We run a card-writing service: customers send us text, we send out notes written with a real ballpoint. I want us to build our own handwriting robot for the fleet, about 60 machines a year. It takes cards from a stack, writes them like a pen plotter, puts them out again and carries on unattended. Jobs come over our network, and the operator sets it up at the machine. It's working kit, so aim for a middling cost: neither a hobby build nor a showpiece.

Most cards are 127 x 178 mm and about 0.3 mm thick, around 6 g each. It must also take cards 102 to 152 wide and 100 to 279 long. I'd like 250 at a filling. The pen has to reach everything except a 15 mm strip along one long edge, press with 1 to 2 N, move at 80 mm/s or better, and land within 0.2 mm when it goes back over a letter. It must use the large refill we buy in bulk: 7 mm body, 143.5 long, 2.3 mm tip. Smudged ink or two cards at once means a wasted order.

Each machine gets 1.1 m of bench, 500 mm deep, and should stay under 450 mm high so people can see over it. Two people carry it by its ends, so keep it below 25 kg. It's a dry office with 230 V sockets, and I've allowed 120 W a machine. There must be an emergency stop, motion has to stop if someone opens the feeder, and I want to see from across the room whether the motors are live. We have a general workshop for metal and plastics, outside firms for machining, casting, moulding, printing and finishing, a board assembler, and the usual catalogue suppliers.

**Design reasoning**

**What the cards ask for**

250 cards at 0.3 mm make a stack 75 mm high. I allow 90 mm, or 300 cards. The ordinary ones weigh 1.8 kg; at 152 x 250 mm the same stack comes to about 3 kg, so the feeder has to carry 30 N. The pen is a light load. What matters is one card at a time, ink that nothing touches, and a pen that comes back to the same place.

A flat bed loaded by hand loses at once: 1,100 x 500 mm holds about 20 cards of 127 x 178. So I put a feeder at the right, a writing deck in the middle and a catch tray at the left, with the cards running straight through. The deck unit is 450 wide and each side module 263, which makes 977 with the feeder's end cover.

I could also move the card under a pen that travels on one axis only. Then every stroke would depend on rubber wheels reversing without slip, and slip adds up over a page. I hold the card still and move the pen in both directions.

**The gantry**

A bridge runs front to back on two 12 mm profile rails, and the head runs along it on a third. For the drive I compare belts with lead screws. A 20-tooth GT2 pulley moves 40 mm a turn, or 0.2 mm a full step, which is the whole error allowance. A Tr10 screw with 8 mm lead gives 0.04 mm. Belts are faster, but 100 mm/s needs only 12.5 turns a second from the screw. Preloaded acetal nuts take out the backlash.

- **Bridge:** each of the two steppers gives 0.21 N m at half its holding torque. Through a screw that passes half the work, that is 0.21 x 2π / 0.008 x 0.5 = 82 N a side. I estimate bridge and head at 1.9 kg, so 5 m/s² takes 9.5 N plus friction.
- **Head:** 0.13 N m gives 51 N in the same way, for about 0.6 kg.
- **Beam:** 20 x 16 mm aluminium over 330 mm sags about 0.01 mm under the head, even without counting the rail.

Each screw is held at one end by two flanged bearings in a 10 mm plate. A ground spacer sits between their inner rings, so the lock nut doesn't clamp through the balls. The travel is 220 x 184 mm. Longer cards are advanced and written in sections.

**Pen pressure without a spring**

A spring's force would change with card thickness and pen height. I let the pen fall by its own weight instead. The brass holder, aluminium slide and refill, with the slide's rail block and screws, come to about 0.15 kg, so 0.15 x 9.81 = 1.5 N. A stepper turns an eccentric with a ball bearing on it and lifts the slide. The worst torque is 1.5 N x 2.5 mm = 3.8 mN m, against 130 available. The refill's shoulder stands on a seat in the holder, so a new one needs no height setting.

**Moving the card without touching the ink**

Five driven wheels grip only the card's rear margin. Their tyres are 5 mm wide and lie within 5.5 mm of the edge. The pen stops 12.5 mm from that edge, so fresh writing never passes under a wheel. A 14 mm holder would touch the tyres there; its nose is 8.6 mm, which leaves 2.7 mm. Neighbouring nips are 76 mm apart or less, and the pick roller is 88 mm from the first nip, at the separator wheel, so a 100 mm card is always held. Under each of these wheels an acetal idler on a spring wire presses with about 4 N.

**One card at a time**

Feeding from the bottom would put up to 30 N on the card being pulled, falling to nothing as the stack empties. I feed from the top and raise the stack, so the pick roller always meets the card at deck level. Its floating carrier weighs about 0.6 kg, and with two light springs it presses with about 8 N.

Next comes a separator wheel over a retard roller. The roller's 45 mN m torque limiter slips at 45 / 10 = 4.5 N on its rim. With about 6.5 N in the nip, one card grips the rubber and turns the roller. A second card is dragged by card friction alone, about 0.5 x 6.7 = 3.3 N, and stays behind. While the pick roller still presses on it I estimate 4.2 N, which is a thin margin. This rests on friction of at least 1.0 for rubber and at most 0.5 between cards, so it needs a trial with our real stock. A limiter below 4.2 x 10 = 42 mN m would let the second card through, so the supplier must guarantee more than that, or the pick roller must press less.

One stepper drives all six feed shafts by belts and gives 0.25 N m at the first shaft. The retard roller takes 4.5 N x 15 mm = 68 mN m of it. Each shaft's bearings are only 7 mm apart between centres, because both sit in the 10 mm rear plate. That saves a second plate, but bearing play shows more at the wheels, and the overhung belts load the bearings harder. The play at the tyres and the bearing load at the belts' tension have to be worked out before release.

The lift carries the stack on an arm ahead of two 10 mm rods. I put the tipping moment at about 6 N m. Over bushes 20 mm apart that is 300 N, and at a friction of 0.1 it costs 2 x 300 x 0.1 = 60 N. With 47 N of weight and roller pressure the screw has to push 107 N, against 150 N rated. Its 2 mm lead holds the stack with the power off.

**Making 60 a year**

Nothing large justifies a mould or a casting die. The chassis is 1.5 mm zinc-plated steel, laser cut, bent and riveted. Most outer skins are 5052 sheet, with rolled corners on the base, the hood and the module plinths; the tray cover is steel, so that its guides can stand on magnets. Structural parts that hold bearings or rails are milled from 6061, with the rear plate's seats reamed in one set-up so the shafts stay parallel. Post covers, screen bezel and feeder door are printed in nylon powder, which allows bosses and undercuts without tooling. The one moulded part is the wide EPDM tyre, six to a machine; the narrow tyres are cut from sheet.

Motors, screws, rails, bearings, belts, supplies, computer and 5 inch touch display are bought. The motion board is our own. The leads to bridge and head are flat and roll in two loops, 31.5 mm high for the bridge and 19 mm for the head.

The stop button cuts the motors' 24 V. Lifting the feeder door drops a self-holding relay in the same supply. The blue strip in the plinth is fed behind that relay, so it is lit only while the motors have power.

**Putting it together**

Chassis and electrics come first, then the side modules. The gantry is built on the deck, with its beams and arms located by dowels. The right nut housing is tightened with the bridge at the back and the right post with it at the front, so the bridge itself sets the rail spacing. The ramp strip is glued on once feeder and deck are both fixed, gauged from the writing pad. A rear panel opens to the boards, and the hood comes off with three screws.

Each module docks with four M4 screws in rows 28 mm apart. Carried by the ends at 25 kg, the joint sees at most 123 N x 0.263 m = 32 N m, or about 580 N for each screw of a row. That is 580 / 8.78 = 66 MPa in an M4 thread, which holds; the bending of the 1.5 mm side wall round the nuts is still to be calculated.

**Check against the brief**

- **Bench space:** met; 977 wide, about 427 deep, and 374 high with the pen fully raised. That leaves about 73 mm of depth for the mains plug and the network lead. With the longer feeder, 1,100 - 1,006 = 94 mm of width is left for both handles.
- **Mass below 25 kg:** estimated at 20 to 22.5 kg before cover, handles and longer feeder; to be weighed with them. Carrying it by the ends is to be tested: there are no handles. Each outer end must get one that bears 2 x 123 = 246 N, to allow for jerks and the heavier feeder end, or the machine may be dropped.
- **Card widths:** met; the guide sets from 101 to 152 mm.
- **Card lengths and 250 at a filling:** met up to 250 mm long, with 300 cards. Missed for longer ones: they lie over the bin's rim, about 16 at a time. The feeder must grow by 279 - 250 = 29 mm, making 1,006 in all; lift and docking have to be worked out again. Above 235 mm, two tray guides have to come off.
- **Reach:** met; the unwritten strip is 12.5 mm. How well the sections of a long card join is to be tested.
- **Refill:** met for length and tip. The holder's bore is 7.0 mm, so the body has to measure about 6.9; to be checked on our stock. For a full 7 mm body the bore must be 7.0 + 0.1 = 7.1 mm.
- **Pen force:** 1.5 N by weight; rail friction is to be tested.
- **80 mm/s and 0.2 mm:** sized for 100 mm/s and 0.04 mm steps; both to be tested. The steppers run without encoders, so a lost step shows only at the next homing; the controller must therefore home the axes before every card.
- **Double feeds and smudging:** to be tested; in the tray each card lands on the last one's fresh writing. So each finished card must wait on the deck until the one below is dry, for a time to be measured; that may cost output.
- **Emergency stop, feeder door, live light:** stop, door and the light's switching are met by the circuit. But the light shows only from the front, so a second one on the same feed must go on top, where the whole room sees it. The gantry and the top of the bin are open, so hands can reach moving parts with the door shut; that still needs a safety assessment. Both must get a cover, with a switch in the door relay's circuit so that opening it stops the motors. It has to leave the stop button free, stay under 450 mm high and, with the handles and the longer feeder, within the 25 - 22.5 = 2.5 kg left.
- **Unattended running:** the tray has room for a filling, 250 x 0.3 = 75 mm of the 120 mm drop. Running one through without a jam is to be tested, and the controller must stop the feed when a card is late at the entry or exit sensor.
- **230 V:** met. **120 W:** to be measured, since the motor supply alone could deliver 200 W.
- **Network jobs and set-up at the machine:** met in hardware, by the network socket and the touch display.
- **Cost:** not costed; the bought parts and outside work have to be priced for 60 a year.

The tray only catches cards. The first ones fall about 120 mm between loose guides, so the stack won't be square.

The model that follows doesn't have these changes yet. Cover, handles, second light, feeder length and refill bore hold up its release, as do the calculations for the feed bearings and the side wall; the drying wait, the homing before every card and the stop for a late card are software and can be set on the first machine.

design.py (build123d, millimetres) builds the pieces and their assembly, and ends with product, the parts list, where each made piece names the folder of its shop programs. Its other words: bodies: what moves as one, the first standing still; joins: how the copies of a body hold; joints: a tree, each at 0 in the pose drawn; stops: copies that meet at the end of a range; couples: gears, screws, belts and cables; followers: pushed along until they touch; springs: their two ends; cables: drawn only; order: each copy with the way it comes from, and how far; show: about six seconds of the product at work; bends: pressed aside as the other moves; carries: the load of its use; yearly: how many are made in a year; spec: the ratings, loads, sizes and flows of such a product; drives: what moves each axis; tools: tool points with their payload; unit: two parts of one bought reducer or screw. Part 1 of 5:

FILE: design.py
"""Handwriting robot: a feeder bin at the right, a lead-screw pen gantry on the base, a catch tray at the left."""

import math

from build123d import *


UP, DOWN = (0, 0, 1), (0, 0, -1)
RIGHT, LEFT = (1, 0, 0), (-1, 0, 0)
BACK, FRONT = (0, 1, 0), (0, -1, 0)
SIDES = (-1, 1)

# Sheet and fastenings
SHEET = 1.5
THICK_SHEET = 2
PITCH = {2: 0.4, 2.5: 0.45, 3: 0.5, 4: 0.7, 6: 1, 22: 1.5}
CLEAR = {2: 2.4, 3: 3.4, 4: 4.5}
COUNTERBORE = {3: 6, 4: 8}
COUNTERSINK = {3: 6.9, 4: 9.2}
CLINCH_HOLE, SMALL_CLINCH_HOLE = 5.4, 4.2  # M4 and M3 self-clinching nuts
STANDOFF_HOLE, STANDOFF_H = 4.2, 8
PILOT = 2.3  # for 2.9 tapping screws
STOP_PIN_D, STOP_PIN_HOLE = 5, 4.98  # ISO 2338 m6 dowels, pressed into aluminium
DOWEL_PRESS, DOWEL_SLIP, DOWEL_DEPTH = 2.98, 3.02, 6.5  # ISO 2338 3 m6: tight in the plate, a slip fit in what it locates
RIVET_HOLE = 4.1
LEAD_IN = 0.4
EDGE_BREAK = 0.3  # on the cut edges of pieces too large to tumble

# Base
BASE_W, BASE_R = 450, 25
BASE_D = 420
SKIRT_Z, BAND_Z, DECK_Z = 2, 65, 222
WRAP_GAP = 350  # plinth and band leave the rear wall free
DECK_T, PAD_T = 4, 1
PAD_Y = 95
PAPER_Z = DECK_Z + PAD_T
UNDER_DECK = DECK_Z - DECK_T
MID_Y = BASE_D / 2
RECESS_W, RECESS_H, RECESS_R, RECESS_Z, RECESS_D = 314, 40, 14, 35, 38
DIFFUSER_T, DIFFUSER_W, DIFFUSER_TOP, DIFFUSER_R = 3, 346, 62, 3
CHEEK_X, CHEEK_W, CHEEK_SCREWS = 164, 12, (10, 25)

# Chassis
FLOOR_Z = 10
FLOOR_TOP = FLOOR_Z + SHEET
FLANGE, FLANGE_HOLE = 18, 11
SIDE_X, SIDE_L = BASE_W / 2 - SHEET, 300
FRONT_WALL_Y, FRONT_WALL_L = 50, 406
REAR_WALL_Y, REAR_WALL_L = BASE_D - SHEET, 396
WALL_RIVETS = (-130, 0, 130)
SIDE_NUTS, WALL_NUTS = (-40, 40), (-90, 90)
DOCK_Y, DOCK_Z, BAND_SCREW_Z = (MID_Y - 60, MID_Y + 60), 40, 76
DOCK_T, DOCK_ROWS = 3, (24, 52)  # two rows of screws bear the machine when it is lifted by its ends
DOCK_CABLE_Y = MID_Y + 90
REAR_SCREWS = [(s * 186, z) for s in SIDES for z in (DOCK_Z, 90, 195)]
FEET = [(s * 195, y) for s in SIDES for y in (30, BASE_D - 35)]
FRONT_CABLE = (170, 45)
DECK_CABLES = [(-150, 379), (100, 379), (150, 379)]
PLUG_HOLE, SMALL_GROMMET, LARGE_GROMMET = 12, 18, 22  # each passes the plugs of its leads
HATCH_AT, HATCH_W, HATCH_H, HATCH_SIDE, HATCH_LAP = (63, 114), 182, 164, 19, 10
HATCH_SCREWS = [(s * 102, t * 75) for s in SIDES for t in SIDES]

# Electrics
SUPPLY_AT, SUPPLY_SIZE, SUPPLY_HOLES = (-138, 215), (115, 215, 30), [(x, y) for x in (-25, 25) for y in (-75, 75)]
LOGIC_AT, LOGIC_SIZE, LOGIC_HOLES = (-42, 200), (51, 78, 28), [(0, -27.5), (0, 27.5)]
SUPPLY_ROW, LOGIC_ROW = (9, 9.5), (5, 7.62)  # terminals, pitch
SUPPLY_SCREW_IN, LOGIC_SCREW_IN = 4, 2  # a screw that enters deeper can touch live parts
BOARD_AT, BOARD_W, BOARD_D, BOARD_T = (98, 290), 180, 110, 1.6
BOARD_HOLES = [(x, y) for x in (-85, 85) for y in (-50, 50)] + [(11.5, 50), (11.5, -33)]
BOARD_Z = FLOOR_Z + STANDOFF_H
MOTOR_PLUGS = {name: (-69 + 23 * k, 42) for k, name in enumerate(("Y1", "X", "PEN", "FEED", "Y2", "PICK", "LIFT"))}
SENSOR_PLUGS = {name: (-68 + 14 * k, -46) for k, name in enumerate(("Y1", "EXIT", "X", "EDGE", "PEN", "ENTRY", "Y2", "STACK", "LIFT"))}
OTHER_PLUGS = {"MOTORS": (82, -38), "LOGIC": (-10, -26), "LIGHT": (46, -27), "FAN": (58, -27), "LIMIT": (59, -46), "DOOR": (70, -46)}
PIN_PITCH = {"XH": 2.5, "PH": 2, "VH": 3.96, "KK": 2.54, "XA": 2.5, "EH": 2.5}
CONTROLLER_Y = -18
COMPUTER_AT, COMPUTER_HOLES = (40, 140), [(x, y) for x in (-39, 19) for y in (-24.5, 24.5)]
INLET_AT, INLET_CUT = (-125, 110), (27.5, 47.5)  # IEC 60320 C14 snap-in frame
EARTH_STUDS, DECK_BOND = [(x, 60) for x in (-160, -100, -75)], (-100, 385)  # inlet, supplies, deck
TOOTHED_T, TAG_T, LOCK_WASHER_T = 0.5, 0.8, 0.9
STOP_DEPTH, STOP_HOLE = 47, 22.3  # IEC 60947-5-1 panel hole
FAN_AT, FAN_PITCH = (20, 130), 50
NETWORK_AT, NETWORK_CUT = (110, 110), (14.8, 19.4)  # keystone cut-out

# Screen
BEZEL_W, BEZEL_H, BEZEL_R, BEZEL_Z, BEZEL_PROUD = 151, 112, 11, 143, 2
BEZEL_LAP, BEZEL_RIM = 3, 6.5
BEZEL_BOSSES = [(s * 66.5, z) for s in SIDES for z in (108, 172)]
SCREEN_TILT, SCREEN_Y, SCREEN_Z = 14, 13, 138
WINDOW_W, WINDOW_H = 110, 66
BEZEL_WALL, PANEL_T = 2.5, 5
DISPLAY_HOLES = [(s * 56.5, t * 42.5) for s in SIDES for t in SIDES]

# Posts and rear housing
POST_IN, POST_D, POST_H, POST_LEAN, POST_EDGE, POST_WALL = 158, 52, 90, 2.5, 10, 2.5
POST_SET_IN = 2
POST_BOSSES = [(168, 8), (217, 48)]
INSERT_W, INSERT_L, INSERT_T = 14, 36, 1
POST_INSERT, HOOD_INSERTS = (180, 33), [(6, 345), (129, 345)]
PLATE_Y, PLATE_T = 318, 10
PLATE_BACK = PLATE_Y + PLATE_T
PLATE_X0, PLATE_X1, PLATE_TOP, PLATE_R = -218.5, 269.5, 314.5, 12
CHIN_X, CHIN_Z, CHIN_R = 234, 219, 8  # the plate's end that hangs over the bin
PLATE_FEET = (-190, -107, 45, 190)
HOOD_Y0, HOOD_Y1 = 316, 398
HOOD_SCREWS = [(PLATE_X0, 248), (PLATE_X0, 292), (PLATE_X1, 242)]
FASCIA_Z, FASCIA_LOW, FASCIA_GAP = 255, 246, 1.5
FASCIA_SCREWS = [(-120, 280), (150, 285), (241, 278)]
ARCH_AT, ARCH_R = (245, 251), 18.5
LOOM_HOLE, LOOM_MOUTH = (-209, 259), 9  # open to the edge, so that the finished loom is laid in
SENSOR_WAYS, SWITCH_WAY = [(s * 174, 248) for s in SIDES], (205, 254)
FENCE_X0, FENCE_SCREWS, FENCE_SCREW_Z = -199, (-118, -31, 197), 231
FENCE_SPACER, FENCE_LEAD = 3, (12, 2.5)
FENCE_Y = PLATE_Y - FENCE_SPACER - SHEET  # the line of the cards' rear edges, from the bin to the exit

# Bought motion parts
NEMA, NEMA_PITCH, NEMA_PILOT = 42.3, 31, 22  # NEMA 17 flange
NEMA_HOLES = [(s * NEMA_PITCH / 2, t * NEMA_PITCH / 2) for s in SIDES for t in SIDES]
NEMA_SEAT, MOUNT_W = NEMA_PILOT + 0.1, 42
SHORT_MOTOR, LONG_MOTOR, MOTOR_SHAFT_D, MOTOR_SHAFT_L = 34, 40, 5, 24
MOTOR_FLAT, MOTOR_FLAT_L, MOTOR_TAP = 2, 15, 4.5
SCREW_D, SCREW_ROOT, SCREW_PITCH, SCREW_LEAD, THREAD_L = 10, 6.4, 4, 8, 268
SCREW_NECK, SCREW_LAND = 4, 1.1
NUT_BORE, NUT_FLANGE_T, NUT_SCREWS = 14, 4, 10
SHAFT_D = 6
BEARING_D, BEARING_W, BEARING_LIP = 13, 5, 1  # F686
BEARING_SEAT = BEARING_D - 0.01  # M7
INNER_RING_D, BEARING_GAP = 8.4, PLATE_T - 2 * (BEARING_W - BEARING_LIP)
COUPLING_D, COUPLING_L, COUPLING_SCREWS = 25, 30, (5, 25)
RAIL_12 = dict(w=12, h=8, pitch=25, sink=4.5, top=13, gap=3, block_w=27, block_l=34.7, steel_l=21.7, along=15, across=20, deep=3.5)
RAIL_9 = dict(w=9, h=6.5, pitch=20, sink=3.5, top=10, gap=2, block_w=20, block_l=28.9, steel_l=18.9, along=10, across=15, deep=3)
SHORT_RAIL_L = 40
RAIL_LIP = 1.5  # the datum edge that a long rail is pushed against
BUFFER_D, BUFFER_H, BUFFER_SEAT = 10, 10, 3
SWITCH_T, SWITCH_HOLES = 6.4, (-4.75, 4.75)
LEVER_REACH, LEVER_CURL, LEVER_FREE = 13, 4.8, 13
LEVER_PRESSED = LEVER_FREE - 2.4  # it switches after 2, and may be pressed by 2.8
SENSOR_T, SENSOR_SPACER = 6, 6

# Y axis
Y_X, Y_Z = 190, 292
Y_RANGE = (-50, 134)
BLOCK_Y, BLOCK_T, BLOCK_W, BLOCK_FEET = 17, 10, 30, (-9, 9)  # bearing block in the post
Y_BEAM_W, Y_BEAM_H, Y_BEAM_TOP = 16, 20, 259
Y_BEAM_Y = BLOCK_Y + BLOCK_T
Y_BEAM_SCREWS, Y_BEAM_DOWELS = [(s * 4, -2) for s in SIDES], [(s * 4.5, 5) for s in SIDES]
Y_BEAM_Z = Y_BEAM_TOP - Y_BEAM_H / 2
Y_RAIL_L, Y_RAIL_MID = 220, 192
Y_BUFFERS = [Y_RAIL_MID + s * (Y_RAIL_L + BUFFER_D) / 2 for s in SIDES]
Y_BUFFER_BORE, Y_BUFFER_H, Y_PIN_DEPTH = 4.8, 12, 8  # rubber sleeves stretched over stop pins, which stand in the rail block's way
Y_SWITCH = (290, Y_BEAM_TOP + RAIL_12["gap"] - LEVER_PRESSED)  # the rail block rides up its lever
Y_THREAD_END = Y_BEAM_Y + BEARING_LIP + SCREW_NECK + THREAD_L
SPACER_T, SPACER_DOWELS = 12, [(s * 17.5, 0) for s in SIDES]
NUT_BLOCK_Y, NUT_BLOCK_L, NUT_BLOCK_TOP = 150, 24, 14
NUT_BLOCK_FOOT = Y_BEAM_TOP + RAIL_12["top"] - Y_Z
ARM_SCREWS, ARM_DOWELS = (-14, 9.5), (-8, 3.5)  # above the Y screw

# X axis
X_Y, X_Z = 111, 282
X_RANGE = (-5, 215)
HEAD_X = -81
ARM_T = 10
ARM_X = Y_X - BLOCK_W / 2 - ARM_T
X_BEAM_W, X_BEAM_H, X_BEAM_TOP = 20, 16, 254
X_BEAM_Z = X_BEAM_TOP - X_BEAM_H / 2
X_BEAM_SCREWS, X_BEAM_DOWELS = (-5, 5), (-4.5, 4.5)  # side by side, and one over the other
X_RAIL_L, X_RAIL_MID = 290, 9
X_MOTOR_X, BRACKET_T = -146, 6
X_THREAD_END = ARM_X - BEARING_LIP - SCREW_NECK - THREAD_L
X_SWITCH, EDGE_SENSOR = (-122, 251.5), (-111, 244.5)

# Pen head, from the X screw's axis
CARRIAGE_D, CARRIAGE_TOP = 28, 11
CARRIAGE_L = 40  # set in at the left, behind the cover: it clears the coupling with the buffer squeezed solid
CARRIAGE_FOOT = X_BEAM_TOP + RAIL_12["top"] - X_Z
FACE_SCREWS = [(s * 16, t * 5.5) for s in SIDES for t in SIDES]
COVER_T, COVER_TOE, COVER_FOOT = 6, 3, X_SWITCH[1] + LEVER_PRESSED - X_Z
HEAD_PLATE_T, HEAD_PLATE_TOP, HEAD_PLATE_FOOT = 6, 62, -42
HEAD_BACK = CARRIAGE_D / 2 + HEAD_PLATE_T
CAM_Z = 32.5
CAM_D, CAM_L, CAM_THROW, CAM_SEAT_L, CAM_MAGNET, CAM_SCREW = 14, 16, 2.5, 4.5, 8, 13
CAM_MAGNET_D, CAM_MAGNET_H, GLUE_PLAY = 3, 2, 0.1
ROLLER_BORE, ROLLER_D, ROLLER_W = 12, 18, 4  # 6701 bearing on the eccentric
CAM_SEAT = ROLLER_BORE + 0.01  # k6: the fit alone holds the bearing
SLIDE_W, PEN_RAIL_Z = 22, -14
SLIDE_Y = HEAD_BACK + RAIL_9["top"]
SLIDE_FLANGE, CLAMP_Z0, CLAMP_Z1, CLAMP_END, FINGER_Z0, FINGER_Z1 = 5.5, 4, 18, 66, 51, 59
PEN_SENSOR_X, PEN_RISE = -17.6, 5.8
PEN_STOP_Z = PEN_RAIL_Z + RAIL_9["block_l"] / 2 + PEN_RISE + STOP_PIN_D / 2
STEM_Y, STEM_L, STEM_CAP_D, STEM_CAP_H = 25, 34, 9, 4
SHOE_D, SHOE_H, SHOE_THREAD, SHOE_Z = 8, 8, 4, CAM_Z + ROLLER_D / 2
STEM_Z = SHOE_Z + SHOE_H - SHOE_THREAD + 1
PEN_Y, PEN_D, PEN_L, PEN_LIFT = 56, 7, 143.5, 1.5
TIP_D, TIP_L = 2.3, 10
HOLDER_D, HOLDER_L, COLLAR_D, COLLAR_L = 14, 68, 17, 12
NOSE_D, NOSE_L = 8.6, 25  # slim enough to write beside the feed wheels
PEN_SEAT = PAPER_Z + PEN_LIFT + TIP_L - X_Z - CLAMP_Z1  # the refill's shoulder stands on it
X_BUFFERS = [HEAD_X + end + s * (SLIDE_W + BUFFER_D) / 2 for s, end in zip(SIDES, X_RANGE)]

# Card transport
WHEEL_D, TYRE_W, TYRE_EDGE, HUB_D, HUB_L, HUB_SCREW = 30, 12, 1.5, 12.5, 19, 15
EXIT_X, EXIT_D = -210, 24  # the last wheel pushes the card off the deck
FEED_PITCH = 76
FEED_X = [*[159 - FEED_PITCH * k for k in range(5)], EXIT_X]  # the first wheel is the separator
NIP_Z, NIP_SQUEEZE = PAPER_Z + 0.5, 0.1  # the idlers' wires press them this far into the tyres
FEED_Z, EXIT_Z = (NIP_Z - NIP_SQUEEZE + d / 2 for d in (WHEEL_D, EXIT_D))
FEED_AXES = [(x, EXIT_Z if x == EXIT_X else FEED_Z) for x in FEED_X]
FEED_TYRE_W, FEED_HUB_L, FEED_HUB_BORE = 5, 9, 5.97  # the others grip only the card's rear margin
SEPARATOR_Y, FEED_Y = (PLATE_Y - BEARING_LIP - length for length in (HUB_L, FEED_HUB_L))
BELT_PITCH, BELT_W, PULLEY_L, PULLEY_MID, PULLEY_SCREW = 2, 6, 16, 11.5, 3.5  # GT2
MOTOR_TEETH, DRIVE_TEETH, LINK_TEETH = 16, 32, 20
EXIT_TEETH = LINK_TEETH * EXIT_D // WHEEL_D  # all rims run at one speed
PULLEY_Y = [PLATE_BACK + BEARING_LIP + 1 + k * PULLEY_L for k in (0, 1)]
SHAFT_END = PULLEY_Y[1] + PULLEY_L
LINK_PULLEYS = [(k + end, (k + 1) % 2) for k in range(len(FEED_X) - 1) for end in (0, 1)]  # shaft, row
DRIVE_CENTRES, DRIVE_ANGLE = 54.76, 135  # belt of 158
FEED_MOTOR = (FEED_X[0] + DRIVE_CENTRES * math.cos(math.radians(DRIVE_ANGLE)), FEED_Z + DRIVE_CENTRES * math.sin(math.radians(DRIVE_ANGLE)))
FEED_STAND, PICK_STAND = 32, 30  # feed and pick motors behind the plate
FEED_BRACKET_SCREWS = [(-39, -12), (-39, 12)]
IDLER_D, IDLER_L, IDLER_BORE = 15, FEED_TYRE_W, 1.6
WIRE_D, WIRE_L, WIRE_ARM, WIRE_EYE, WIRE_TAIL = 1.5, 49, 38, 3, 5
WIRE_NECK, WIRE_KINK, WIRE_PRELOAD = 6, 20, 2.5  # its outer kink is bent so many degrees further: 4 N on the nip
IDLER_Y, IDLER_Z, WIRE_Z = FEED_Y + FEED_TYRE_W / 2, NIP_Z - IDLER_D / 2, UNDER_DECK - WIRE_D / 2
WIRE_DROP = WIRE_Z - IDLER_Z
CARD_SENSORS = [(s * 180, 235) for s in SIDES]  # exit, entry
SIGHT_D, BRIDGE_PARK = 5, 130  # without a card the sensors look through pad and deck, the bridge's from where it waits for one
SIGHT_HOLES = [*[(x, PLATE_Y - SENSOR_SPACER - SENSOR_T / 2) for x, _ in CARD_SENSORS], (EDGE_SENSOR[0], X_Y + BRIDGE_PARK - (X_BEAM_W + SENSOR_T) / 2)]

# Retard roller under the separator wheel. Its limiter slips at 4.5 N on the rim: one card turns it, a second card cannot, and stays behind
RETARD_D, RETARD_L, RETARD_CORE, RETARD_THREAD = 20, 14, 12, 5.5
RETARD_Y, RETARD_Z = SEPARATOR_Y + TYRE_W / 2, NIP_Z - RETARD_D / 2
LEAF_T, LEAF_R, LEAF_ROOT, LEAF_SCREWS, LEAF_EAR_W, LEAF_EAR_H = 0.5, 2, 16, (-4, -12), 8, 11.5
LEAF_SLOPE, LEAF_PRELOAD = 20, 11  # free, it slopes so many degrees less: 5 N on the nip
LEAF_X = FEED_X[0] - LEAF_EAR_H / math.sin(math.radians(LEAF_SLOPE)) - (UNDER_DECK - RETARD_Z) / math.tan(math.radians(LEAF_SLOPE))

# Ribbon cables, each in a rolling loop on a shelf
RIBBON_T, CLIP_L, CLIP_W, CLIP_H = 1, 10, 18, 4
Y_CLIP_X, Y_CLIPS = -214.5, (182, NUT_BLOCK_Y - 16)  # on the shelf, on the bridge
Y_SHELF, Y_SHELF_W, Y_SHELF_SCREWS = (68, 260), 26, (106, 231)
Y_SHELF_TOP, Y_TABLE_TOP, RIBBON_ARM_T = Y_BEAM_TOP - Y_BEAM_H + SHEET, 272, 3
X_CLIP_Y, X_CLIPS = 38, (10, -22)  # on the shelf, on the head
X_SHELF, X_SHELF_SCREWS = (-135, 30), [(-95, 5), (20, 5)]
X_SHELF_TOP, X_TABLE_TOP, HEAD_ARM_SCREW = X_BEAM_TOP - X_BEAM_H, -25, (-16, 0)

# Pick roller
PICK_X, PICK_Z, PICK_FLOAT = 247, 233, 8
PICK_WHEELS = [86 + 45 * k for k in range(5)]
JOURNAL_D, JOURNAL_L, JOURNAL_SCREW, SPINDLE_SOCKET = 10, 27.5, 14, 23
SPINDLE_EYE_D, SPINDLE_EYE_L = 6, 12
PICK_BEARING_D, PICK_RING_D, PICK_RECESS = 19, 13, 4  # F6800, as wide as the F686
PICK_SEAT = PICK_BEARING_D - 0.01  # M7
PICK_SLOT_W, PICK_SLOT_L = 9, 17
SPINDLE_ROOM, FLANGE_ROOM, FLANGE_SINK = HUB_D + 1.5, PICK_BEARING_D + 4, 1.5
ADJUSTER_MID, ADJUSTER_PITCH, ADJUSTER_Y, ADJUSTER_Z, ADJUSTER_L = 243, 30, 334, 330, 30
ADJUSTERS = [ADJUSTER_MID + s * ADJUSTER_PITCH / 2 for s in SIDES]
PICK_RAIL_Z, PICK_BLOCK_Z, CARRIER_Z0, CARRIER_Z1 = 282, 277.5, 263, 296
BAR_Z, BAR_H, BAR_D, BAR_SCREWS = CARRIER_Z1 + PICK_FLOAT, 8, 12, (-10, 10)
SPRING_D, SPRING_WIRE, SPRING_COILS, SPRING_L, SPRING_FREE, SPRING_CAP_H = 6, 0.4, 11, 32, 38, 3  # no setting of the adjusters blocks the float
SPRING_Z = ADJUSTER_Z - ADJUSTER_L - SPRING_CAP_H - SPRING_L
CARRIER_CHANNEL, CARRIER_TRENCH, PICK_MOTOR_GRIP, KEY_HOLE = RAIL_9["block_w"] + 1, 14, 16, 5
CARRIER_STEP = BAR_Z + BAR_H / 2 - LEVER_FREE + 2.7 - PICK_FLOAT  # it opens the lift's limit switch 0.7 before the float ends
STOP_PIN, STACK_SENSOR = (227, CARRIER_Z0 - STOP_PIN_D / 2), (214, 268)  # the sensor trips with the top card level with the pad

# Side modules, from the middle of their plinth
MODULE_W, MODULE_Y0, MODULE_D = 263, 80, 316
MODULE_X, MODULE_Y = (BASE_W + MODULE_W) / 2, MODULE_Y0 + MODULE_D / 2
BELLY_Z, BELLY_R = 6, 30
MODULE_FEET = [(s * 112, t * 92) for s in SIDES for t in SIDES]
MODULE_POSTS = [(s * 65, t * 65) for s in SIDES for t in SIDES]

# Feeder bin
BIN_TOP, BACK_WALL_TOP = 218, 237
BIN_POST_L, BIN_FLOOR_T = 60, 3
BIN_FLOOR_Z = BELLY_Z + SHEET + BIN_POST_L
BIN_FLOOR_TOP = BIN_FLOOR_Z + BIN_FLOOR_T
BACK_WALL_Y, BACK_WALL_FOOT = FENCE_Y - MODULE_Y, 13  # the whole stack lies against it
BACK_WALL_SCREWS = [(x, BACK_WALL_Y + 8.5) for x in (-90, 0, 90)]
STACK_X, RAMP_Z, RAMP_L, RAMP_W = 232.5 - MODULE_X, 217, 8, 214
END_COVER_T = 1
DOOR_W, DOOR_Z, DOOR_SLOPE, DOOR_R, DOOR_PROUD, DOOR_LAP = 236, 82, 0.2, 27, 8, 4
DOOR_SLOT_X, DOOR_SLOT_W, DOOR_SLOT_L, DOOR_SLOT_Z = 56, 4, 98, 159
DOOR_PLAY, DOOR_LINING = 0.4, 2
DOOR_MAGNET, DOOR_MAGNET_D, DOOR_MAGNET_H = (8, 93), 10, 3  # over one end of the door switch
REED_AT, REED_HOLES, REED_LEAD_HOLE = (0, -141), [(s * 7, 0) for s in SIDES], (32, -141)
LIFT_Y, LIFT_STROKE, LIFT_SCREW_L, LIFT_LEAD = 115, 107, 150, 2
ROD_X, ROD_D, ROD_L, ROD_THREAD, BUSH_D, BUSH_L = 40, 10, 145, 10, 14, 10  # ISO 2795 sintered bushes
LIFT_W, LIFT_D, LIFT_H, LIFT_PAD, LIFT_NUT_SINK = 110, 30, 30, 4, 7
LIFT_Z = BIN_FLOOR_TOP + LIFT_PAD
LIFT_NUT_HOLES = [(8, 0), (0, 8), (-8, 0), (0, -8)]
LIFT_ARM_T, LIFT_NECK, LIFT_ARM_SCREWS = 3, 13.5, [(-10, 7), (10, 22)]
LIFT_PAD_X, LIFT_SENSOR = 26, (LIFT_W / 2 + 12, LIFT_Y + 5)
LIFT_LEAD_HOLE = (LIFT_SENSOR[0] + 22, LIFT_SENSOR[1])
PLATFORM_Z = PAPER_Z - LIFT_STROKE
GUSSET_X, LID_Z, LID_FLANGE = -66, BIN_FLOOR_TOP + ROD_L, 20
LID_SCREWS = [(GUSSET_X, 205), (55, 205)]
WELL_X, WELL_Z, STOP_AT = 71, 193.5, (101.5, 120)  # the stop button faces up on the feeder, clear of the gantry
CARD_L, CARD_W, CARD_T, CARD_PLAY = 178, 127, 0.3, 0.15  # cards are 100 to 279 long; over 250 they lie over the bin's rim, a few at a time
SIDE_GUIDE_X, SIDE_GUIDE_W, SIDE_GUIDE_H, SIDE_GUIDE_FOOT, SIDE_GUIDE_NUT = -20, 100, 90, 75, -93
FILL_TAB_W, FILL_TAB_L = 20, 10

# Catch tray
TRAY_POST_L, TRAY_SHEET, TRAY_SPACER, TRAY_T = 75, 1, 8, 8
COVER_TOP = BELLY_Z + SHEET + TRAY_POST_L + TRAY_SHEET
TRAY_X0, TRAY_X1, TRAY_Y0, TRAY_Y1 = -107.5, 127.5, -138, 124
GUIDE_W0, GUIDE_W1, GUIDE_H, GUIDE_R, GUIDE_FOOT = 67, 49, 150, 13, 28
GUIDE_X, GUIDE_Y, GUIDE_OUT = (-25.5, 81.5), (-86, 21), 3
MAGNET_H, MAGNETS = 4, [(-22, 11), (22, 11), (0, 21)]


# ---------------------------------------------------------------- features

def at(point, z=UP, x=None):
    """The place whose z axis points along z."""
    return Plane(origin=point, x_dir=x or (BACK if z in (RIGHT, LEFT) else RIGHT), z_dir=z).location


def across(y):
    """The sketch plane at y, seen from the front: a negative extrusion runs to the back."""
    return Plane.XZ.offset(-y)


def span(x0, x1, y0, y1, r=0, mode=Mode.ADD):
    with Locations(((x0 + x1) / 2, (y0 + y1) / 2)):
        if r:
            RectangleRounded(x1 - x0, y1 - y0, r, mode=mode)
        else:
            Rectangle(x1 - x0, y1 - y0, mode=mode)


def circles(points, d, mode=Mode.SUBTRACT):
    with Locations(*points):
        Circle(d / 2, mode=mode)


def corners(sketch, *points):
    return [sketch.vertices().sort_by_distance((x, y, 0))[0] for x, y in points]


def block(x0, x1, y0, y1, z0, z1, mode=Mode.ADD):
    with Locations((x0, y0, z0)):
        Box(x1 - x0, y1 - y0, z1 - z0, align=Align.MIN, mode=mode)


def pins(points, way, d, length, mode=Mode.ADD):
    with Locations(*[at(p, way) for p in points]):
        Cylinder(d / 2, length, align=(Align.CENTER, Align.CENTER, Align.MIN), mode=mode)


def rod(d, z0, z1, mode=Mode.ADD):
    pins([(0, 0, z0)], UP, d, z1 - z0, mode)


def drill(points, way, d, depth):
    pins(points, way, d, depth, Mode.SUBTRACT)


def blind(points, way, d, depth):
    """Holes that end in the drill's point."""
    drill(points, way, d, depth)
    with Locations(*[at(p, way) * Pos(0, 0, depth) for p in points]):
        Cone(d / 2, 0, 0.3 * d, align=(Align.CENTER, Align.CENTER, Align.MIN), mode=Mode.SUBTRACT)


def tap(points, way, m, depth):
    """Blind threads, with two pitches of core hole below them."""
    drill(points, way, m, depth)
    drill(points, way, m - PITCH[m], depth + 2 * PITCH[m])


def counterbore(points, way, m, sink, depth):
    drill(points, way, CLEAR[m], depth)
    drill(points, way, COUNTERBORE[m], sink)


def countersink(points, way, m, depth):
    with Locations(*[at(p, tuple(-v for v in way)) for p in points]):
        CounterSinkHole(CLEAR[m] / 2, COUNTERSINK[m] / 2, depth, 90)


def seat(points, way, d, depth):
    """Fitting bores with a lead-in at the mouth."""
    with Locations(*[at(p, tuple(-v for v in way)) for p in points]):
        CounterSinkHole(d / 2, d / 2 + LEAD_IN, depth, 90)


def turned(*profile, mode=Mode.ADD):
    """A body of revolution about z, from (diameter, z) points."""
    with BuildSketch(Plane.XZ) as half:
        Polygon(*[(d / 2, z) for d, z in profile], align=None)
    revolve(half.sketch, Axis.Z, mode=mode)


def hexagon(flats, z0, z1, mode=Mode.ADD):
    with BuildSketch(Plane.XY.offset(z0)) as outline:
        RegularPolygon(flats / 2, 6, major_radius=False)
    extrude(outline.sketch, z1 - z0, mode=mode)


def folded(points, t, r):
    """The section of a bent sheet: one face runs through the points, the metal lies to their left, r is the inside radius."""
    face = [Vector(p) for p in points]
    ways = [(b - a).normalized() for a, b in zip(face, face[1:])]
    lefts = [Vector(-w.Y, w.X) for w in ways]
    other = [p + (a + b) * (t / (1 + a.dot(b))) for p, a, b in zip(face, lefts[:1] + lefts, lefts + lefts[-1:])]
    with BuildSketch() as section:
        Polygon(*face, *other[::-1], align=None)
        for p, q, a, b in zip(face[1:], other[1:], ways, ways[1:]):
            outside, inside = (p, q) if a.cross(b).Z > 0 else (q, p)
            fillet(corners(section, (inside.X, inside.Y)), r)
            fillet(corners(section, (outside.X, outside.Y)), r + t)
    return section.sketch


def break_edges(sheet, size, t=SHEET):
    """Chamfers a sheet's cut edges on both sides, but for the holes that a screw or grommet covers. Size 0 leaves it as cut."""
    cut = sheet.faces().filter_by(lambda face: 2 * face.area < t * sum(edge.length for edge in face.edges()))
    rims = cut.edges() & (sheet.faces() - cut).edges()
    if size:
        chamfer(rims.filter_by(lambda edge: not edge.is_closed or edge.radius > LARGE_GROMMET / 2 + 1), size)


def rail_holes(size, length):
    count = int((length - 10) // size["pitch"]) + 1
    return [(k - (count - 1) / 2) * size["pitch"] for k in range(count)]


def block_holes(size):
    """Along the rail, and across it."""
    return [(s * size["along"] / 2, t * size["across"] / 2) for s in SIDES for t in SIDES]


def around(centre, points):
    return [(centre[0] + u, centre[1] + v) for u, v in points]


def plug_pin(plug, k, ways, family="XH"):
    """The place of pin k on the board; every plug has pin 1 at its left."""
    return plug[0] + PIN_PITCH[family] * (k - (ways + 1) / 2), plug[1]


# The walls stand with their outer face on local y = 0 and their flanges toward +y.
WALLS = [Pos(-SIDE_X, MID_Y) * Rot(Z=-90), Pos(SIDE_X, MID_Y) * Rot(Z=90), Pos(0, FRONT_WALL_Y), Pos(0, REAR_WALL_Y) * Rot(Z=180)]
RIVETS, DECK_SCREWS = ([tuple((wall * Pos(u, FLANGE_HOLE)).position)[:2] for wall, row in zip(WALLS, rows) for u in row]
                       for rows in (4 * [WALL_RIVETS], 2 * [SIDE_NUTS] + 2 * [WALL_NUTS]))
SCREEN = Plane((0, SCREEN_Y, SCREEN_Z), RIGHT, (0, -math.cos(math.radians(SCREEN_TILT)), math.sin(math.radians(SCREEN_TILT))))
FAN_HOLES = [(s * FAN_PITCH / 2, t * FAN_PITCH / 2) for s in SIDES for t in SIDES]
IDLER_X = FEED_X[1:]
WIRE_SCREWS = [(x + WIRE_EYE, IDLER_Y - WIRE_ARM) for x in IDLER_X]
LEAF_HOLES = [(LEAF_X + u, RETARD_Y) for u in LEAF_SCREWS]


# ---------------------------------------------------------------- base

def footprint(inset):
    span(inset - BASE_W / 2, BASE_W / 2 - inset, inset, BASE_D - inset, BASE_R - inset)


def make_chassis_floor(edge=EDGE_BREAK):
    with BuildPart() as floor:
        with BuildSketch():
            footprint(SHEET + 0.5)
            circles(RIVETS, RIVET_HOLE)
            circles(FEET, CLINCH_HOLE)
            circles(around(SUPPLY_AT, SUPPLY_HOLES), CLEAR[4])
            circles(around(LOGIC_AT, LOGIC_HOLES) + [(s * CHEEK_X, y) for s in SIDES for y in CHEEK_SCREWS], CLEAR[3])
            circles(around(BOARD_AT, BOARD_HOLES) + around(COMPUTER_AT, COMPUTER_HOLES), STANDOFF_HOLE)
            with Locations((94, 200)), GridLocations(12, 0, 18, 1):  # air inlet
                SlotOverall(44, 4, rotation=90, mode=Mode.SUBTRACT)
        extrude(amount=SHEET)
        break_edges(floor, edge)
    return floor.part


def channel_wall(length, nuts=WALL_NUTS):
    """A chassis wall, riveted by its lower flange, with the deck's nuts in the upper one."""
    section = folded([(FLANGE, UNDER_DECK), (0, UNDER_DECK), (0, FLOOR_TOP), (FLANGE, FLOOR_TOP)], SHEET, SHEET)
    extrude(Plane.YZ * section, length / 2, both=True)
    drill([(u, FLANGE_HOLE, FLOOR_TOP) for u in WALL_RIVETS], UP, RIVET_HOLE, SHEET)
    drill([(u, FLANGE_HOLE, UNDER_DECK) for u in nuts], DOWN, CLINCH_HOLE, SHEET)


def make_side_wall():
    with BuildPart() as wall:
        channel_wall(SIDE_L, SIDE_NUTS)
        with BuildSketch(Plane.XZ):  # room for the last idler
            span(MID_Y - IDLER_Y - 15, MID_Y - IDLER_Y + WIRE_ARM + 7, UNDER_DECK - 6, DECK_Z, 2)
        extrude(amount=-FLANGE, mode=Mode.SUBTRACT)
        with BuildSketch(Plane.XZ):
            circles([(y - MID_Y, z) for y in DOCK_Y for z in (*DOCK_ROWS, BAND_SCREW_Z)], CLINCH_HOLE, Mode.ADD)
            circles([(DOCK_CABLE_Y - MID_Y, DOCK_Z)], SMALL_GROMMET, Mode.ADD)
            with Locations((0, 145)), GridLocations(138, 0, 2, 1):
                RectangleRounded(114, 104, 12)
        extrude(amount=-SHEET, mode=Mode.SUBTRACT)
    return wall.part


def make_front_wall():
    with BuildPart() as wall:
        channel_wall(FRONT_WALL_L)
        with BuildSketch(Plane.XZ):
            circles(BEZEL_BOSSES, CLEAR[3] + 0.4, Mode.ADD)
            circles([FRONT_CABLE], SMALL_GROMMET, Mode.ADD)
            with Locations((0, 134)), GridLocations(133, 0, 3, 1):
                RectangleRounded(104, 124, 12)
        extrude(amount=-SHEET, mode=Mode.SUBTRACT)
    return wall.part


def make_rear_wall():
    with BuildPart() as wall:
        channel_wall(REAR_WALL_L)
        with BuildSketch(Plane((0, 0, 0), LEFT, BACK)):
            circles(REAR_SCREWS + around(HATCH_AT, HATCH_SCREWS) + EARTH_STUDS, CLINCH_HOLE, Mode.ADD)
            with Locations(INLET_AT):
                Rectangle(*INLET_CUT)
            with Locations(HATCH_AT):
                RectangleRounded(HATCH_W, HATCH_H, 10)
        extrude(amount=SHEET, mode=Mode.SUBTRACT)
    return wall.part


def make_service_panel(edge=EDGE_BREAK):
    """Boards, supplies, idlers and the screen's screws are reached behind it"""
    with BuildPart() as panel:
        with BuildSketch():
            with Locations(HATCH_AT):
                RectangleRounded(HATCH_W + 2 * HATCH_SIDE, HATCH_H + 2 * HATCH_LAP, 6)
            circles(around(HATCH_AT, HATCH_SCREWS) + around(FAN_AT, FAN_HOLES), CLEAR[4])
            with Locations(NETWORK_AT):
                Rectangle(*NETWORK_CUT, mode=Mode.SUBTRACT)
            for k, length in enumerate((34, 46, 52, 54, 52, 46, 34)):  # fan grille
                with Locations((FAN_AT[0], FAN_AT[1] + 7 * (k - 3))):
                    SlotOverall(length, 4, mode=Mode.SUBTRACT)
        extrude(amount=SHEET)
        break_edges(panel, edge)
    return panel.part


def wrap(z0, z1, rows):
    """A band rolled round the base's four corners, screwed at its sides and ends."""
    x, gap = BASE_W / 2, WRAP_GAP / 2
    section = folded([(-gap, BASE_D), (-x, BASE_D), (-x, 0), (x, 0), (x, BASE_D), (gap, BASE_D)], SHEET, BASE_R - SHEET)
    extrude(Pos(0, 0, z0) * section, z1 - z0)
    drill([(-x, y, z) for y in DOCK_Y for z in rows], RIGHT, 5, BASE_W)
    drill([(u, BASE_D, z) for u, z in REAR_SCREWS if z0 < z < z1], FRONT, 5, SHEET)


def make_plinth(edge=EDGE_BREAK):
    with BuildPart() as plinth:
        wrap(SKIRT_Z, BAND_Z, DOCK_ROWS)
        drill([(BASE_W / 2, DOCK_CABLE_Y, DOCK_Z)], LEFT, SMALL_GROMMET + 6, SHEET)
        with BuildSketch(Plane.XZ), Locations((0, RECESS_Z)):
            RectangleRounded(RECESS_W, RECESS_H, RECESS_R)
        extrude(amount=-SHEET, mode=Mode.SUBTRACT)
        break_edges(plinth, edge)
    return plinth.part


def make_band(edge=EDGE_BREAK):
    with BuildPart() as band:
        wrap(BAND_Z, DECK_Z, [BAND_SCREW_Z])
        with BuildSketch(Plane.XZ), Locations((0, BEZEL_Z)):
            RectangleRounded(BEZEL_W - 2 * BEZEL_LAP, BEZEL_H - 2 * BEZEL_LAP, BEZEL_R - BEZEL_LAP)
        extrude(amount=-SHEET, mode=Mode.SUBTRACT)
        break_edges(band, edge)
    return band.part


def make_bezel():
    neck = BEZEL_LAP + 0.4
    with BuildPart() as bezel:
        with BuildSketch(Plane.XZ), Locations((0, BEZEL_Z)):
            RectangleRounded(BEZEL_W, BEZEL_H, BEZEL_R)
        extrude(amount=BEZEL_PROUD)
        fillet(bezel.faces().sort_by(Axis.Y)[0].edges(), 1.2)
        with BuildSketch(Plane.XZ), Locations((0, BEZEL_Z)):
            RectangleRounded(BEZEL_W - 2 * neck, BEZEL_H - 2 * neck, BEZEL_R - neck)
        extrude(amount=-FRONT_WALL_Y)
        split(bisect_by=SCREEN.offset(-BEZEL_WALL), keep=Keep.TOP)
        pins([(x, 0, z) for x, z in BEZEL_BOSSES], BACK, 9, FRONT_WALL_Y)
        with BuildSketch(across(-BEZEL_PROUD)), Locations((0, BEZEL_Z)):
            RectangleRounded(BEZEL_W - 2 * BEZEL_RIM, BEZEL_H - 2 * BEZEL_RIM, 7)
        with BuildSketch(SCREEN), Locations((0, -2)):
            RectangleRounded(134, 84, 4)
        loft(mode=Mode.SUBTRACT)
        with BuildSketch(SCREEN):
            RectangleRounded(WINDOW_W, WINDOW_H, 1)
        extrude(amount=-BEZEL_WALL, mode=Mode.SUBTRACT)
        with BuildSketch(Plane.YZ):  # the brow is cored out from above
            Polygon((2, 197), (2, 194), (23, 181), (27, 197), align=None)
        extrude(amount=50, both=True, mode=Mode.SUBTRACT)
        posts = [SCREEN.from_local_coords((u, v, -BEZEL_WALL - PANEL_T)) for u, v in DISPLAY_HOLES]
        pins(posts, SCREEN.z_dir, 7, PANEL_T)
        drill(posts, SCREEN.z_dir, PILOT, 6)
        drill([(x, FRONT_WALL_Y, z) for x, z in BEZEL_BOSSES], FRONT, PILOT, 10)
    return bezel.part


def make_diffuser():
    back = RECESS_D + DIFFUSER_T
    with BuildPart() as diffuser:
        section = folded([(2, 0), (back, 0), (back, DIFFUSER_TOP - FLOOR_TOP)], DIFFUSER_T, DIFFUSER_R)
        extrude(Plane.YZ * section, DIFFUSER_W / 2, both=True)
        drill([(s * CHEEK_X, y, 0) for s in SIDES for y in CHEEK_SCREWS], UP, 5, DIFFUSER_T)
    return diffuser.part


def make_recess_cheek():
    with BuildPart() as cheek:
        with BuildSketch(Plane.YZ) as side:
            span(2, RECESS_D - 0.3, 0, DIFFUSER_TOP - FLOOR_TOP - DIFFUSER_T)
            fillet(corners(side, (RECESS_D, 0)), DIFFUSER_R + 0.5)
        extrude(amount=CHEEK_W / 2, both=True)
        drill([(0, y, 0) for y in CHEEK_SCREWS], UP, PILOT, 10)
    return cheek.part


def roller_windows(more=0):
    """In the pad they are longer, and open to its rear edge."""
    span(FEED_X[0] - RETARD_D / 2 - 1.5, FEED_X[0] + RETARD_D / 2 + 0.5, RETARD_Y - RETARD_L / 2 - 1, RETARD_Y + RETARD_L / 2 + 1 + more, mode=Mode.SUBTRACT)
    with Locations(*[(x, IDLER_Y + more / 2) for x in IDLER_X]):
        Rectangle(IDLER_D + 2, IDLER_L + 1 + more, mode=Mode.SUBTRACT)


def make_deck(edge=EDGE_BREAK):
    with BuildPart() as deck:
        with BuildSketch():
            footprint(SHEET + 0.3)
            roller_windows()
            circles(SIGHT_HOLES, SIGHT_D)
            circles(DECK_CABLES, LARGE_GROMMET)
            circles([(x, PLATE_Y + PLATE_T / 2) for x in PLATE_FEET], CLEAR[4])
            circles([(s * Y_X + u, BLOCK_Y + BLOCK_T / 2) for s in SIDES for u in BLOCK_FEET], CLEAR[4])
            circles([(s * x, y) for s in SIDES for x, y in POST_BOSSES], CLEAR[3])
            circles(WIRE_SCREWS + LEAF_HOLES, 3)
            circles([DECK_BOND], 4)
        extrude(amount=DECK_T)
        break_edges(deck, edge, DECK_T)
        countersink([(x, y, DECK_T) for x, y in DECK_SCREWS], DOWN, 4, DECK_T)
    return deck.part


def make_writing_pad():
    with BuildPart() as pad:
        with BuildSketch():
            span(0.5 - SIDE_X, SIDE_X - 0.5, PAD_Y, FENCE_Y - 0.3, 2)
            roller_windows(3)
            circles(SIGHT_HOLES, SIGHT_D)
            circles([(x, y) for x, y in DECK_SCREWS if PAD_Y < y < PLATE_Y], 10)
        extrude(amount=PAD_T)
    return pad.part


def post_skin(wall):
    """The right post's outside, or with a wall the room in it, which is open to the back and to the middle."""
    past = 5 if wall else 0
    with BuildPart() as skin:
        for z, lean in ((0, 0), (POST_H - wall, POST_LEAN)):
            inset = POST_SET_IN + lean + wall
            with BuildSketch(Plane.XY.offset(z)) as plan:
                span(POST_IN + lean - past, BASE_W / 2 - inset, inset, POST_SET_IN + POST_D + past)
                fillet(corners(plan, (BASE_W / 2, 0)), BASE_R - inset)
        loft(ruled=True)
        rim = skin.faces().sort_by(Axis.Z)[-1].edges()
        fillet(rim - [rim.sort_by(Axis.X)[0], rim.sort_by(Axis.Y)[-1]], POST_EDGE - wall)
    return skin.part


def make_right_post_cover():
    with BuildPart() as cover:
        add(post_skin(0))
        add(post_skin(POST_WALL), mode=Mode.SUBTRACT)
        pins([(x, y, 0) for x, y in POST_BOSSES], UP, 9, 12)
        drill([(x, y, 0) for x, y in POST_BOSSES], UP, PILOT, 12)
        with BuildSketch(Plane.XY.offset(POST_H)), Locations(POST_INSERT):
            RectangleRounded(INSERT_W + 0.6, INSERT_L + 0.6, 2.3)
        extrude(amount=-INSERT_T / 2, mode=Mode.SUBTRACT)
    return cover.part


def make_left_post_cover():
    with BuildPart() as cover:
        mirror(make_right_post_cover(), Plane.YZ)
    return cover.part


def make_blue_insert():
    with BuildPart() as insert:
        with BuildSketch():
            RectangleRounded(INSERT_W, INSERT_L, 2)
        extrude(amount=INSERT_T)
    return insert.part


# ---------------------------------------------------------------- rear housing

def housing_outline(inset, foot):
    with BuildSketch() as outline:
        span(PLATE_X0 + inset, PLATE_X1 - inset, foot, PLATE_TOP - inset)
        fillet(outline.vertices().group_by(Axis.Y)[-1], PLATE_R - inset)
    return outline.sketch

def make_rear_plate():
    y_axes = [(s * Y_X, Y_Z) for s in SIDES]
    with BuildPart() as plate:
        with BuildSketch(Plane.XZ) as face:
            add(housing_outline(0, DECK_Z))
            Polygon((CHIN_X - 6, DECK_Z), (CHIN_X, CHIN_Z), (PLATE_X1, CHIN_Z), (PLATE_X1, DECK_Z), align=None)
            fillet(corners(face, (PLATE_X1, CHIN_Z), (CHIN_X - 6, DECK_Z), (CHIN_X, CHIN_Z)), CHIN_R)
            circles(y_axes, COUPLING_D + 3)
            for x, z in y_axes:
                circles(around((x, Y_BEAM_Z), Y_BEAM_SCREWS), CLEAR[4])
                circles(around((x, Y_BEAM_Z), Y_BEAM_DOWELS) + around((x, z), SPACER_DOWELS), DOWEL_PRESS)
            circles([LOOM_HOLE], PLUG_HOLE)
            span(PLATE_X0, LOOM_HOLE[0], LOOM_HOLE[1] - LOOM_MOUTH / 2, LOOM_HOLE[1] + LOOM_MOUTH / 2, mode=Mode.SUBTRACT)
            circles(FASCIA_SCREWS + CARD_SENSORS + [STACK_SENSOR] + [(x, FENCE_SCREW_Z) for x in FENCE_SCREWS], 3)
            circles([(ADJUSTER_MID, PICK_RAIL_Z + v) for v in rail_holes(RAIL_9, SHORT_RAIL_L)], 3)
            circles([(ADJUSTER_MID + u, BAR_Z + BAR_H / 2) for u in BAR_SCREWS], 3)
            circles(around(FEED_MOTOR, FEED_BRACKET_SCREWS), 4)
            circles([STOP_PIN], STOP_PIN_HOLE)
            with Locations((PICK_X, PICK_Z + PICK_SLOT_L / 2)):
                SlotCenterToCenter(PICK_SLOT_L, PICK_SLOT_W, rotation=90, mode=Mode.SUBTRACT)
            with Locations((PICK_X, PICK_Z + PICK_FLOAT / 2)):
                SlotCenterToCenter(PICK_FLOAT, SPINDLE_ROOM, rotation=90, mode=Mode.SUBTRACT)
        extrude(amount=-PLATE_T)
        with BuildSketch(across(PLATE_T)), Locations((PICK_X, PICK_Z + PICK_FLOAT / 2)):  # room for the pick bearing's flange
            SlotCenterToCenter(PICK_FLOAT, FLANGE_ROOM, rotation=90)
        extrude(amount=FLANGE_SINK, mode=Mode.SUBTRACT)
        for y, way in ((0, BACK), (PLATE_T, FRONT)):
            seat([(x, y, z) for x, z in FEED_AXES], way, BEARING_SEAT, PLATE_T)
            seat([(x, y, z) for x, z in (*SENSOR_WAYS, SWITCH_WAY)], way, PLUG_HOLE, PLATE_T)
        counterbore([(x, 0, z) for axis in y_axes for x, z in around(axis, NEMA_HOLES)], BACK, 3, 6, PLATE_T)
        tap([(x, PLATE_T / 2, DECK_Z) for x in PLATE_FEET], UP, 4, 10)
        for x, z in HOOD_SCREWS:
            tap([(x, PLATE_T / 2, z)], LEFT if x > 0 else RIGHT, 3, 6)
    return plate.part


def make_fascia(edge=EDGE_BREAK):
    with BuildPart() as fascia:
        with BuildSketch():
            add(housing_outline(FASCIA_GAP, FASCIA_LOW))
            span(-Y_X, Y_X, FASCIA_LOW, FASCIA_Z, mode=Mode.SUBTRACT)
            for x0, x1 in ((PLATE_X0 - 2, 14 - Y_X), (Y_X - 14, Y_X + 22)):
                span(x0, x1, FASCIA_LOW - 5, 269, 2, Mode.SUBTRACT)
            circles([(s * Y_X, Y_Z) for s in SIDES], COUPLING_D + 4)
            circles([ARCH_AT], 2 * ARCH_R)
            circles(FASCIA_SCREWS, CLEAR[3])
        extrude(amount=SHEET)
        break_edges(fascia, edge)
    return fascia.part


def make_card_fence(edge=EDGE_BREAK):
    """The card's rear edge runs along it, in line with the bin's back wall"""
    foot, top = DECK_Z + 0.3, FENCE_SCREW_Z + 5
    with BuildPart() as fence:
        section = folded([(FENCE_X0, 0), (SIDE_X - FENCE_LEAD[0], 0), (SIDE_X, FENCE_LEAD[1])], SHEET, SHEET)
        extrude(Pos(0, 0, foot) * section, top - foot)
        drill([(x, 0, z) for x, z in FEED_AXES[:-1]], BACK, BEARING_D + 4, SHEET)
        drill([(x, 0, z) for x, z in CARD_SENSORS], BACK, 8, SHEET)
        drill([(x, 0, FENCE_SCREW_Z) for x in FENCE_SCREWS], BACK, CLEAR[3], SHEET)
        break_edges(fence, edge)
    return fence.part


def make_hood(edge=EDGE_BREAK):
    with BuildPart() as hood:
        inside = [(PLATE_X0, DECK_Z), (PLATE_X0, PLATE_TOP), (PLATE_X1, PLATE_TOP), (PLATE_X1, CHIN_Z)]
        extrude(Plane.XZ * folded(inside, SHEET, PLATE_R), HOOD_Y0 - HOOD_Y1)
        break_edges(hood, edge)
        drill([(x, ADJUSTER_Y - HOOD_Y0, PLATE_TOP - 1) for x in ADJUSTERS], UP, 6.5, 4)  # it lifts off over the adjusters' heads
        for x, z in HOOD_SCREWS:
            drill([(x, PLATE_Y + PLATE_T / 2 - HOOD_Y0, z)], RIGHT if x > 0 else LEFT, CLEAR[3] + 0.4, SHEET)
    return hood.part


def make_hood_back(edge=EDGE_BREAK):
    with BuildPart() as back:
        with BuildSketch():
            add(housing_outline(0, DECK_Z))
            with Locations((25, 275)), GridLocations(18, 0, 25, 1):  # vents
                SlotOverall(44, 4, rotation=90, mode=Mode.SUBTRACT)
        extrude(amount=SHEET)
        break_edges(back, edge)
    return back.part


# ---------------------------------------------------------------- Y axis

def make_motor_spacer():
    with BuildPart() as spacer:
        with BuildSketch():
            RectangleRounded(MOUNT_W, MOUNT_W, 5)
            circles(NEMA_HOLES, CLEAR[3])
            circles(SPACER_DOWELS, DOWEL_SLIP)
            circles([(0, 0)], NEMA_SEAT)
        extrude(amount=SPACER_T)
        rod(COUPLING_D + 3, SPACER_T - 4, SPACER_T, Mode.SUBTRACT)
    return spacer.part


def make_post_block():
    with BuildPart() as post:
        with BuildSketch(Plane.XZ) as face:
            span(-BLOCK_W / 2, BLOCK_W / 2, DECK_Z - Y_Z, 12)
            fillet(face.vertices().group_by(Axis.Y)[-1], 8)
            circles(around((0, Y_BEAM_Z - Y_Z), Y_BEAM_SCREWS), CLEAR[4])
            circles(around((0, Y_BEAM_Z - Y_Z), Y_BEAM_DOWELS), DOWEL_PRESS)
        extrude(amount=-BLOCK_T)
        for y, way in ((0, BACK), (BLOCK_T, FRONT)):
            seat([(0, y, 0)], way, BEARING_SEAT, BLOCK_T)
        tap([(u, BLOCK_T / 2, DECK_Z - Y_Z) for u in BLOCK_FEET], UP, 4, 10)
    return post.part


def make_y_beam():
    length = PLATE_Y - Y_BEAM_Y
    with BuildPart() as beam:
        block(-Y_BEAM_W / 2, Y_BEAM_W / 2, 0, length, -Y_BEAM_H / 2, Y_BEAM_H / 2)
        block(RAIL_12["w"] / 2, Y_BEAM_W / 2, 0, length, Y_BEAM_H / 2, Y_BEAM_H / 2 + RAIL_LIP)
        tap([(0, Y_RAIL_MID + v - Y_BEAM_Y, Y_BEAM_H / 2) for v in rail_holes(RAIL_12, Y_RAIL_L)], DOWN, 3, 6)
        blind([(0, y - Y_BEAM_Y, Y_BEAM_H / 2) for y in Y_BUFFERS], DOWN, STOP_PIN_HOLE, Y_PIN_DEPTH + 0.5)
        for y, way in ((0, BACK), (length, FRONT)):
            tap([(u, y, v) for u, v in Y_BEAM_SCREWS], way, 4, 11.5)
            blind([(u, y, v) for u, v in Y_BEAM_DOWELS], way, DOWEL_SLIP, DOWEL_DEPTH)
        for s, way in zip(SIDES, (RIGHT, LEFT)):
            tap([(s * Y_BEAM_W / 2, Y_SWITCH[0] + u - Y_BEAM_Y, Y_SWITCH[1] - Y_BEAM_Z) for u in SWITCH_HOLES], way, 2, 4.4)
            tap([(s * Y_BEAM_W / 2, y - Y_BEAM_Y, 0) for y in Y_SHELF_SCREWS], way, 3, 5)
    return beam.part


def make_nut_block():
    with BuildPart() as housing:
        block(-BLOCK_W / 2, BLOCK_W / 2, -NUT_BLOCK_L / 2, NUT_BLOCK_L / 2, NUT_BLOCK_FOOT, NUT_BLOCK_TOP)
        chamfer(housing.edges().filter_by(Axis.Y).group_by(Axis.Z)[-1], 1)
        seat([(0, -NUT_BLOCK_L / 2, 0)], BACK, NUT_BORE, NUT_BLOCK_L)
        tap([(0, -NUT_BLOCK_L / 2, s * NUT_SCREWS) for s in SIDES], BACK, 3, 7)
        counterbore([(v, u, NUT_BLOCK_TOP) for u, v in block_holes(RAIL_12)], DOWN, 3, 7, NUT_BLOCK_TOP - NUT_BLOCK_FOOT)
        for s, way in zip(SIDES, (RIGHT, LEFT)):
            tap([(s * BLOCK_W / 2, 0, z) for z in ARM_SCREWS], way, 4, 7.5)
            blind([(s * BLOCK_W / 2, 0, z) for z in ARM_DOWELS], way, DOWEL_SLIP, DOWEL_DEPTH)
    return housing.part


def make_bearing_spacer():
    """Ground to the gap between a pair's inner rings, so that the lock nut clamps steel on steel and not the balls"""
    with BuildPart() as spacer:
        rod(INNER_RING_D - 0.2, 0, BEARING_GAP)
        Hole((SHAFT_D + 0.1) / 2)
    return spacer.part


# ---------------------------------------------------------------- bridge and head

def bridge_arm(nose, shoulder):
    """The plate from a nut block to the end of the X beam, about the X screw's axis."""
    y0, y1 = (NUT_BLOCK_Y - X_Y + s * NUT_BLOCK_L / 2 for s in SIDES)
    foot, top = X_BEAM_TOP - X_BEAM_H - X_Z, Y_Z + NUT_BLOCK_TOP - X_Z
    with BuildSketch(Plane.YZ) as side:
        Polygon((nose, foot), (y0 + 10, foot), (y1, foot + 22), (y1, top), (y0, top), (y0, shoulder), (nose, shoulder), align=None)
        fillet(corners(side, (y0, shoulder), (y0, top), (y1, top), (nose, shoulder)), 4.5)
        circles([(u, X_BEAM_Z - X_Z) for u in X_BEAM_SCREWS] + [(NUT_BLOCK_Y - X_Y, Y_Z + z - X_Z) for z in ARM_SCREWS], CLEAR[4])
        circles([(0, X_BEAM_Z + v - X_Z) for v in X_BEAM_DOWELS] + [(NUT_BLOCK_Y - X_Y, Y_Z + z - X_Z) for z in ARM_DOWELS], DOWEL_PRESS)
    extrude(side.sketch, ARM_T)


def make_left_arm():
    with BuildPart() as arm:
        bridge_arm(-X_BEAM_W / 2, -24)
    return arm.part


def make_right_arm():
    with BuildPart() as arm:
        bridge_arm(-12, 12)
        for x, way in ((0, RIGHT), (ARM_T, LEFT)):
            seat([(x, 0, 0)], way, BEARING_SEAT, ARM_T)
    return arm.part


def make_x_beam():
    half = X_BEAM_W / 2
    with BuildPart() as beam:
        Box(2 * ARM_X, X_BEAM_W, X_BEAM_H)
        block(X_RAIL_MID - X_RAIL_L / 2, ARM_X, RAIL_12["w"] / 2, half, X_BEAM_H / 2, X_BEAM_H / 2 + RAIL_LIP)
        long_edges = beam.edges().filter_by(lambda edge: edge.length > ARM_X)
        chamfer(long_edges.sort_by_distance((0, RAIL_12["w"] / 2, X_BEAM_H / 2))[1:], EDGE_BREAK)  # all but the rail's inside corner
        tap([(X_RAIL_MID + u, 0, X_BEAM_H / 2) for u in rail_holes(RAIL_12, X_RAIL_L)], DOWN, 3, 6)
        for s, way in zip(SIDES, (RIGHT, LEFT)):
            tap([(s * ARM_X, v, 0) for v in X_BEAM_SCREWS], way, 4, 11.5)
            blind([(s * ARM_X, 0, v) for v in X_BEAM_DOWELS], way, DOWEL_SLIP, DOWEL_DEPTH)
        counterbore([(X_MOTOR_X + BRACKET_T / 2, v, -X_BEAM_H / 2) for v in X_BEAM_SCREWS], UP, 3, 3.5, X_BEAM_H)
        tap([(X_SWITCH[0] + u, -half, X_SWITCH[1] - X_BEAM_Z) for u in SWITCH_HOLES], BACK, 2, 4.4)
        tap([(EDGE_SENSOR[0], -half, EDGE_SENSOR[1] - X_BEAM_Z)], BACK, 3, 6)
        tap([(x, half, 0) for x in X_BUFFERS], FRONT, 3, 6)
        tap([(x, y, -X_BEAM_H / 2) for x, y in X_SHELF_SCREWS], UP, 3, 6)
    return beam.part


def make_motor_bracket():
    foot, half = X_BEAM_TOP - X_Z, MOUNT_W / 2
    with BuildPart() as bracket:
        with BuildSketch(Plane.YZ) as face:
            span(-half, half, foot, half + 3)
            chamfer(face.vertices(), 4)
            circles(NEMA_HOLES, CLEAR[3])
            circles([(0, 0)], NEMA_SEAT)
        extrude(amount=BRACKET_T)
        tap([(BRACKET_T / 2, v, foot) for v in X_BEAM_SCREWS], UP, 3, 8.5)
    return bracket.part
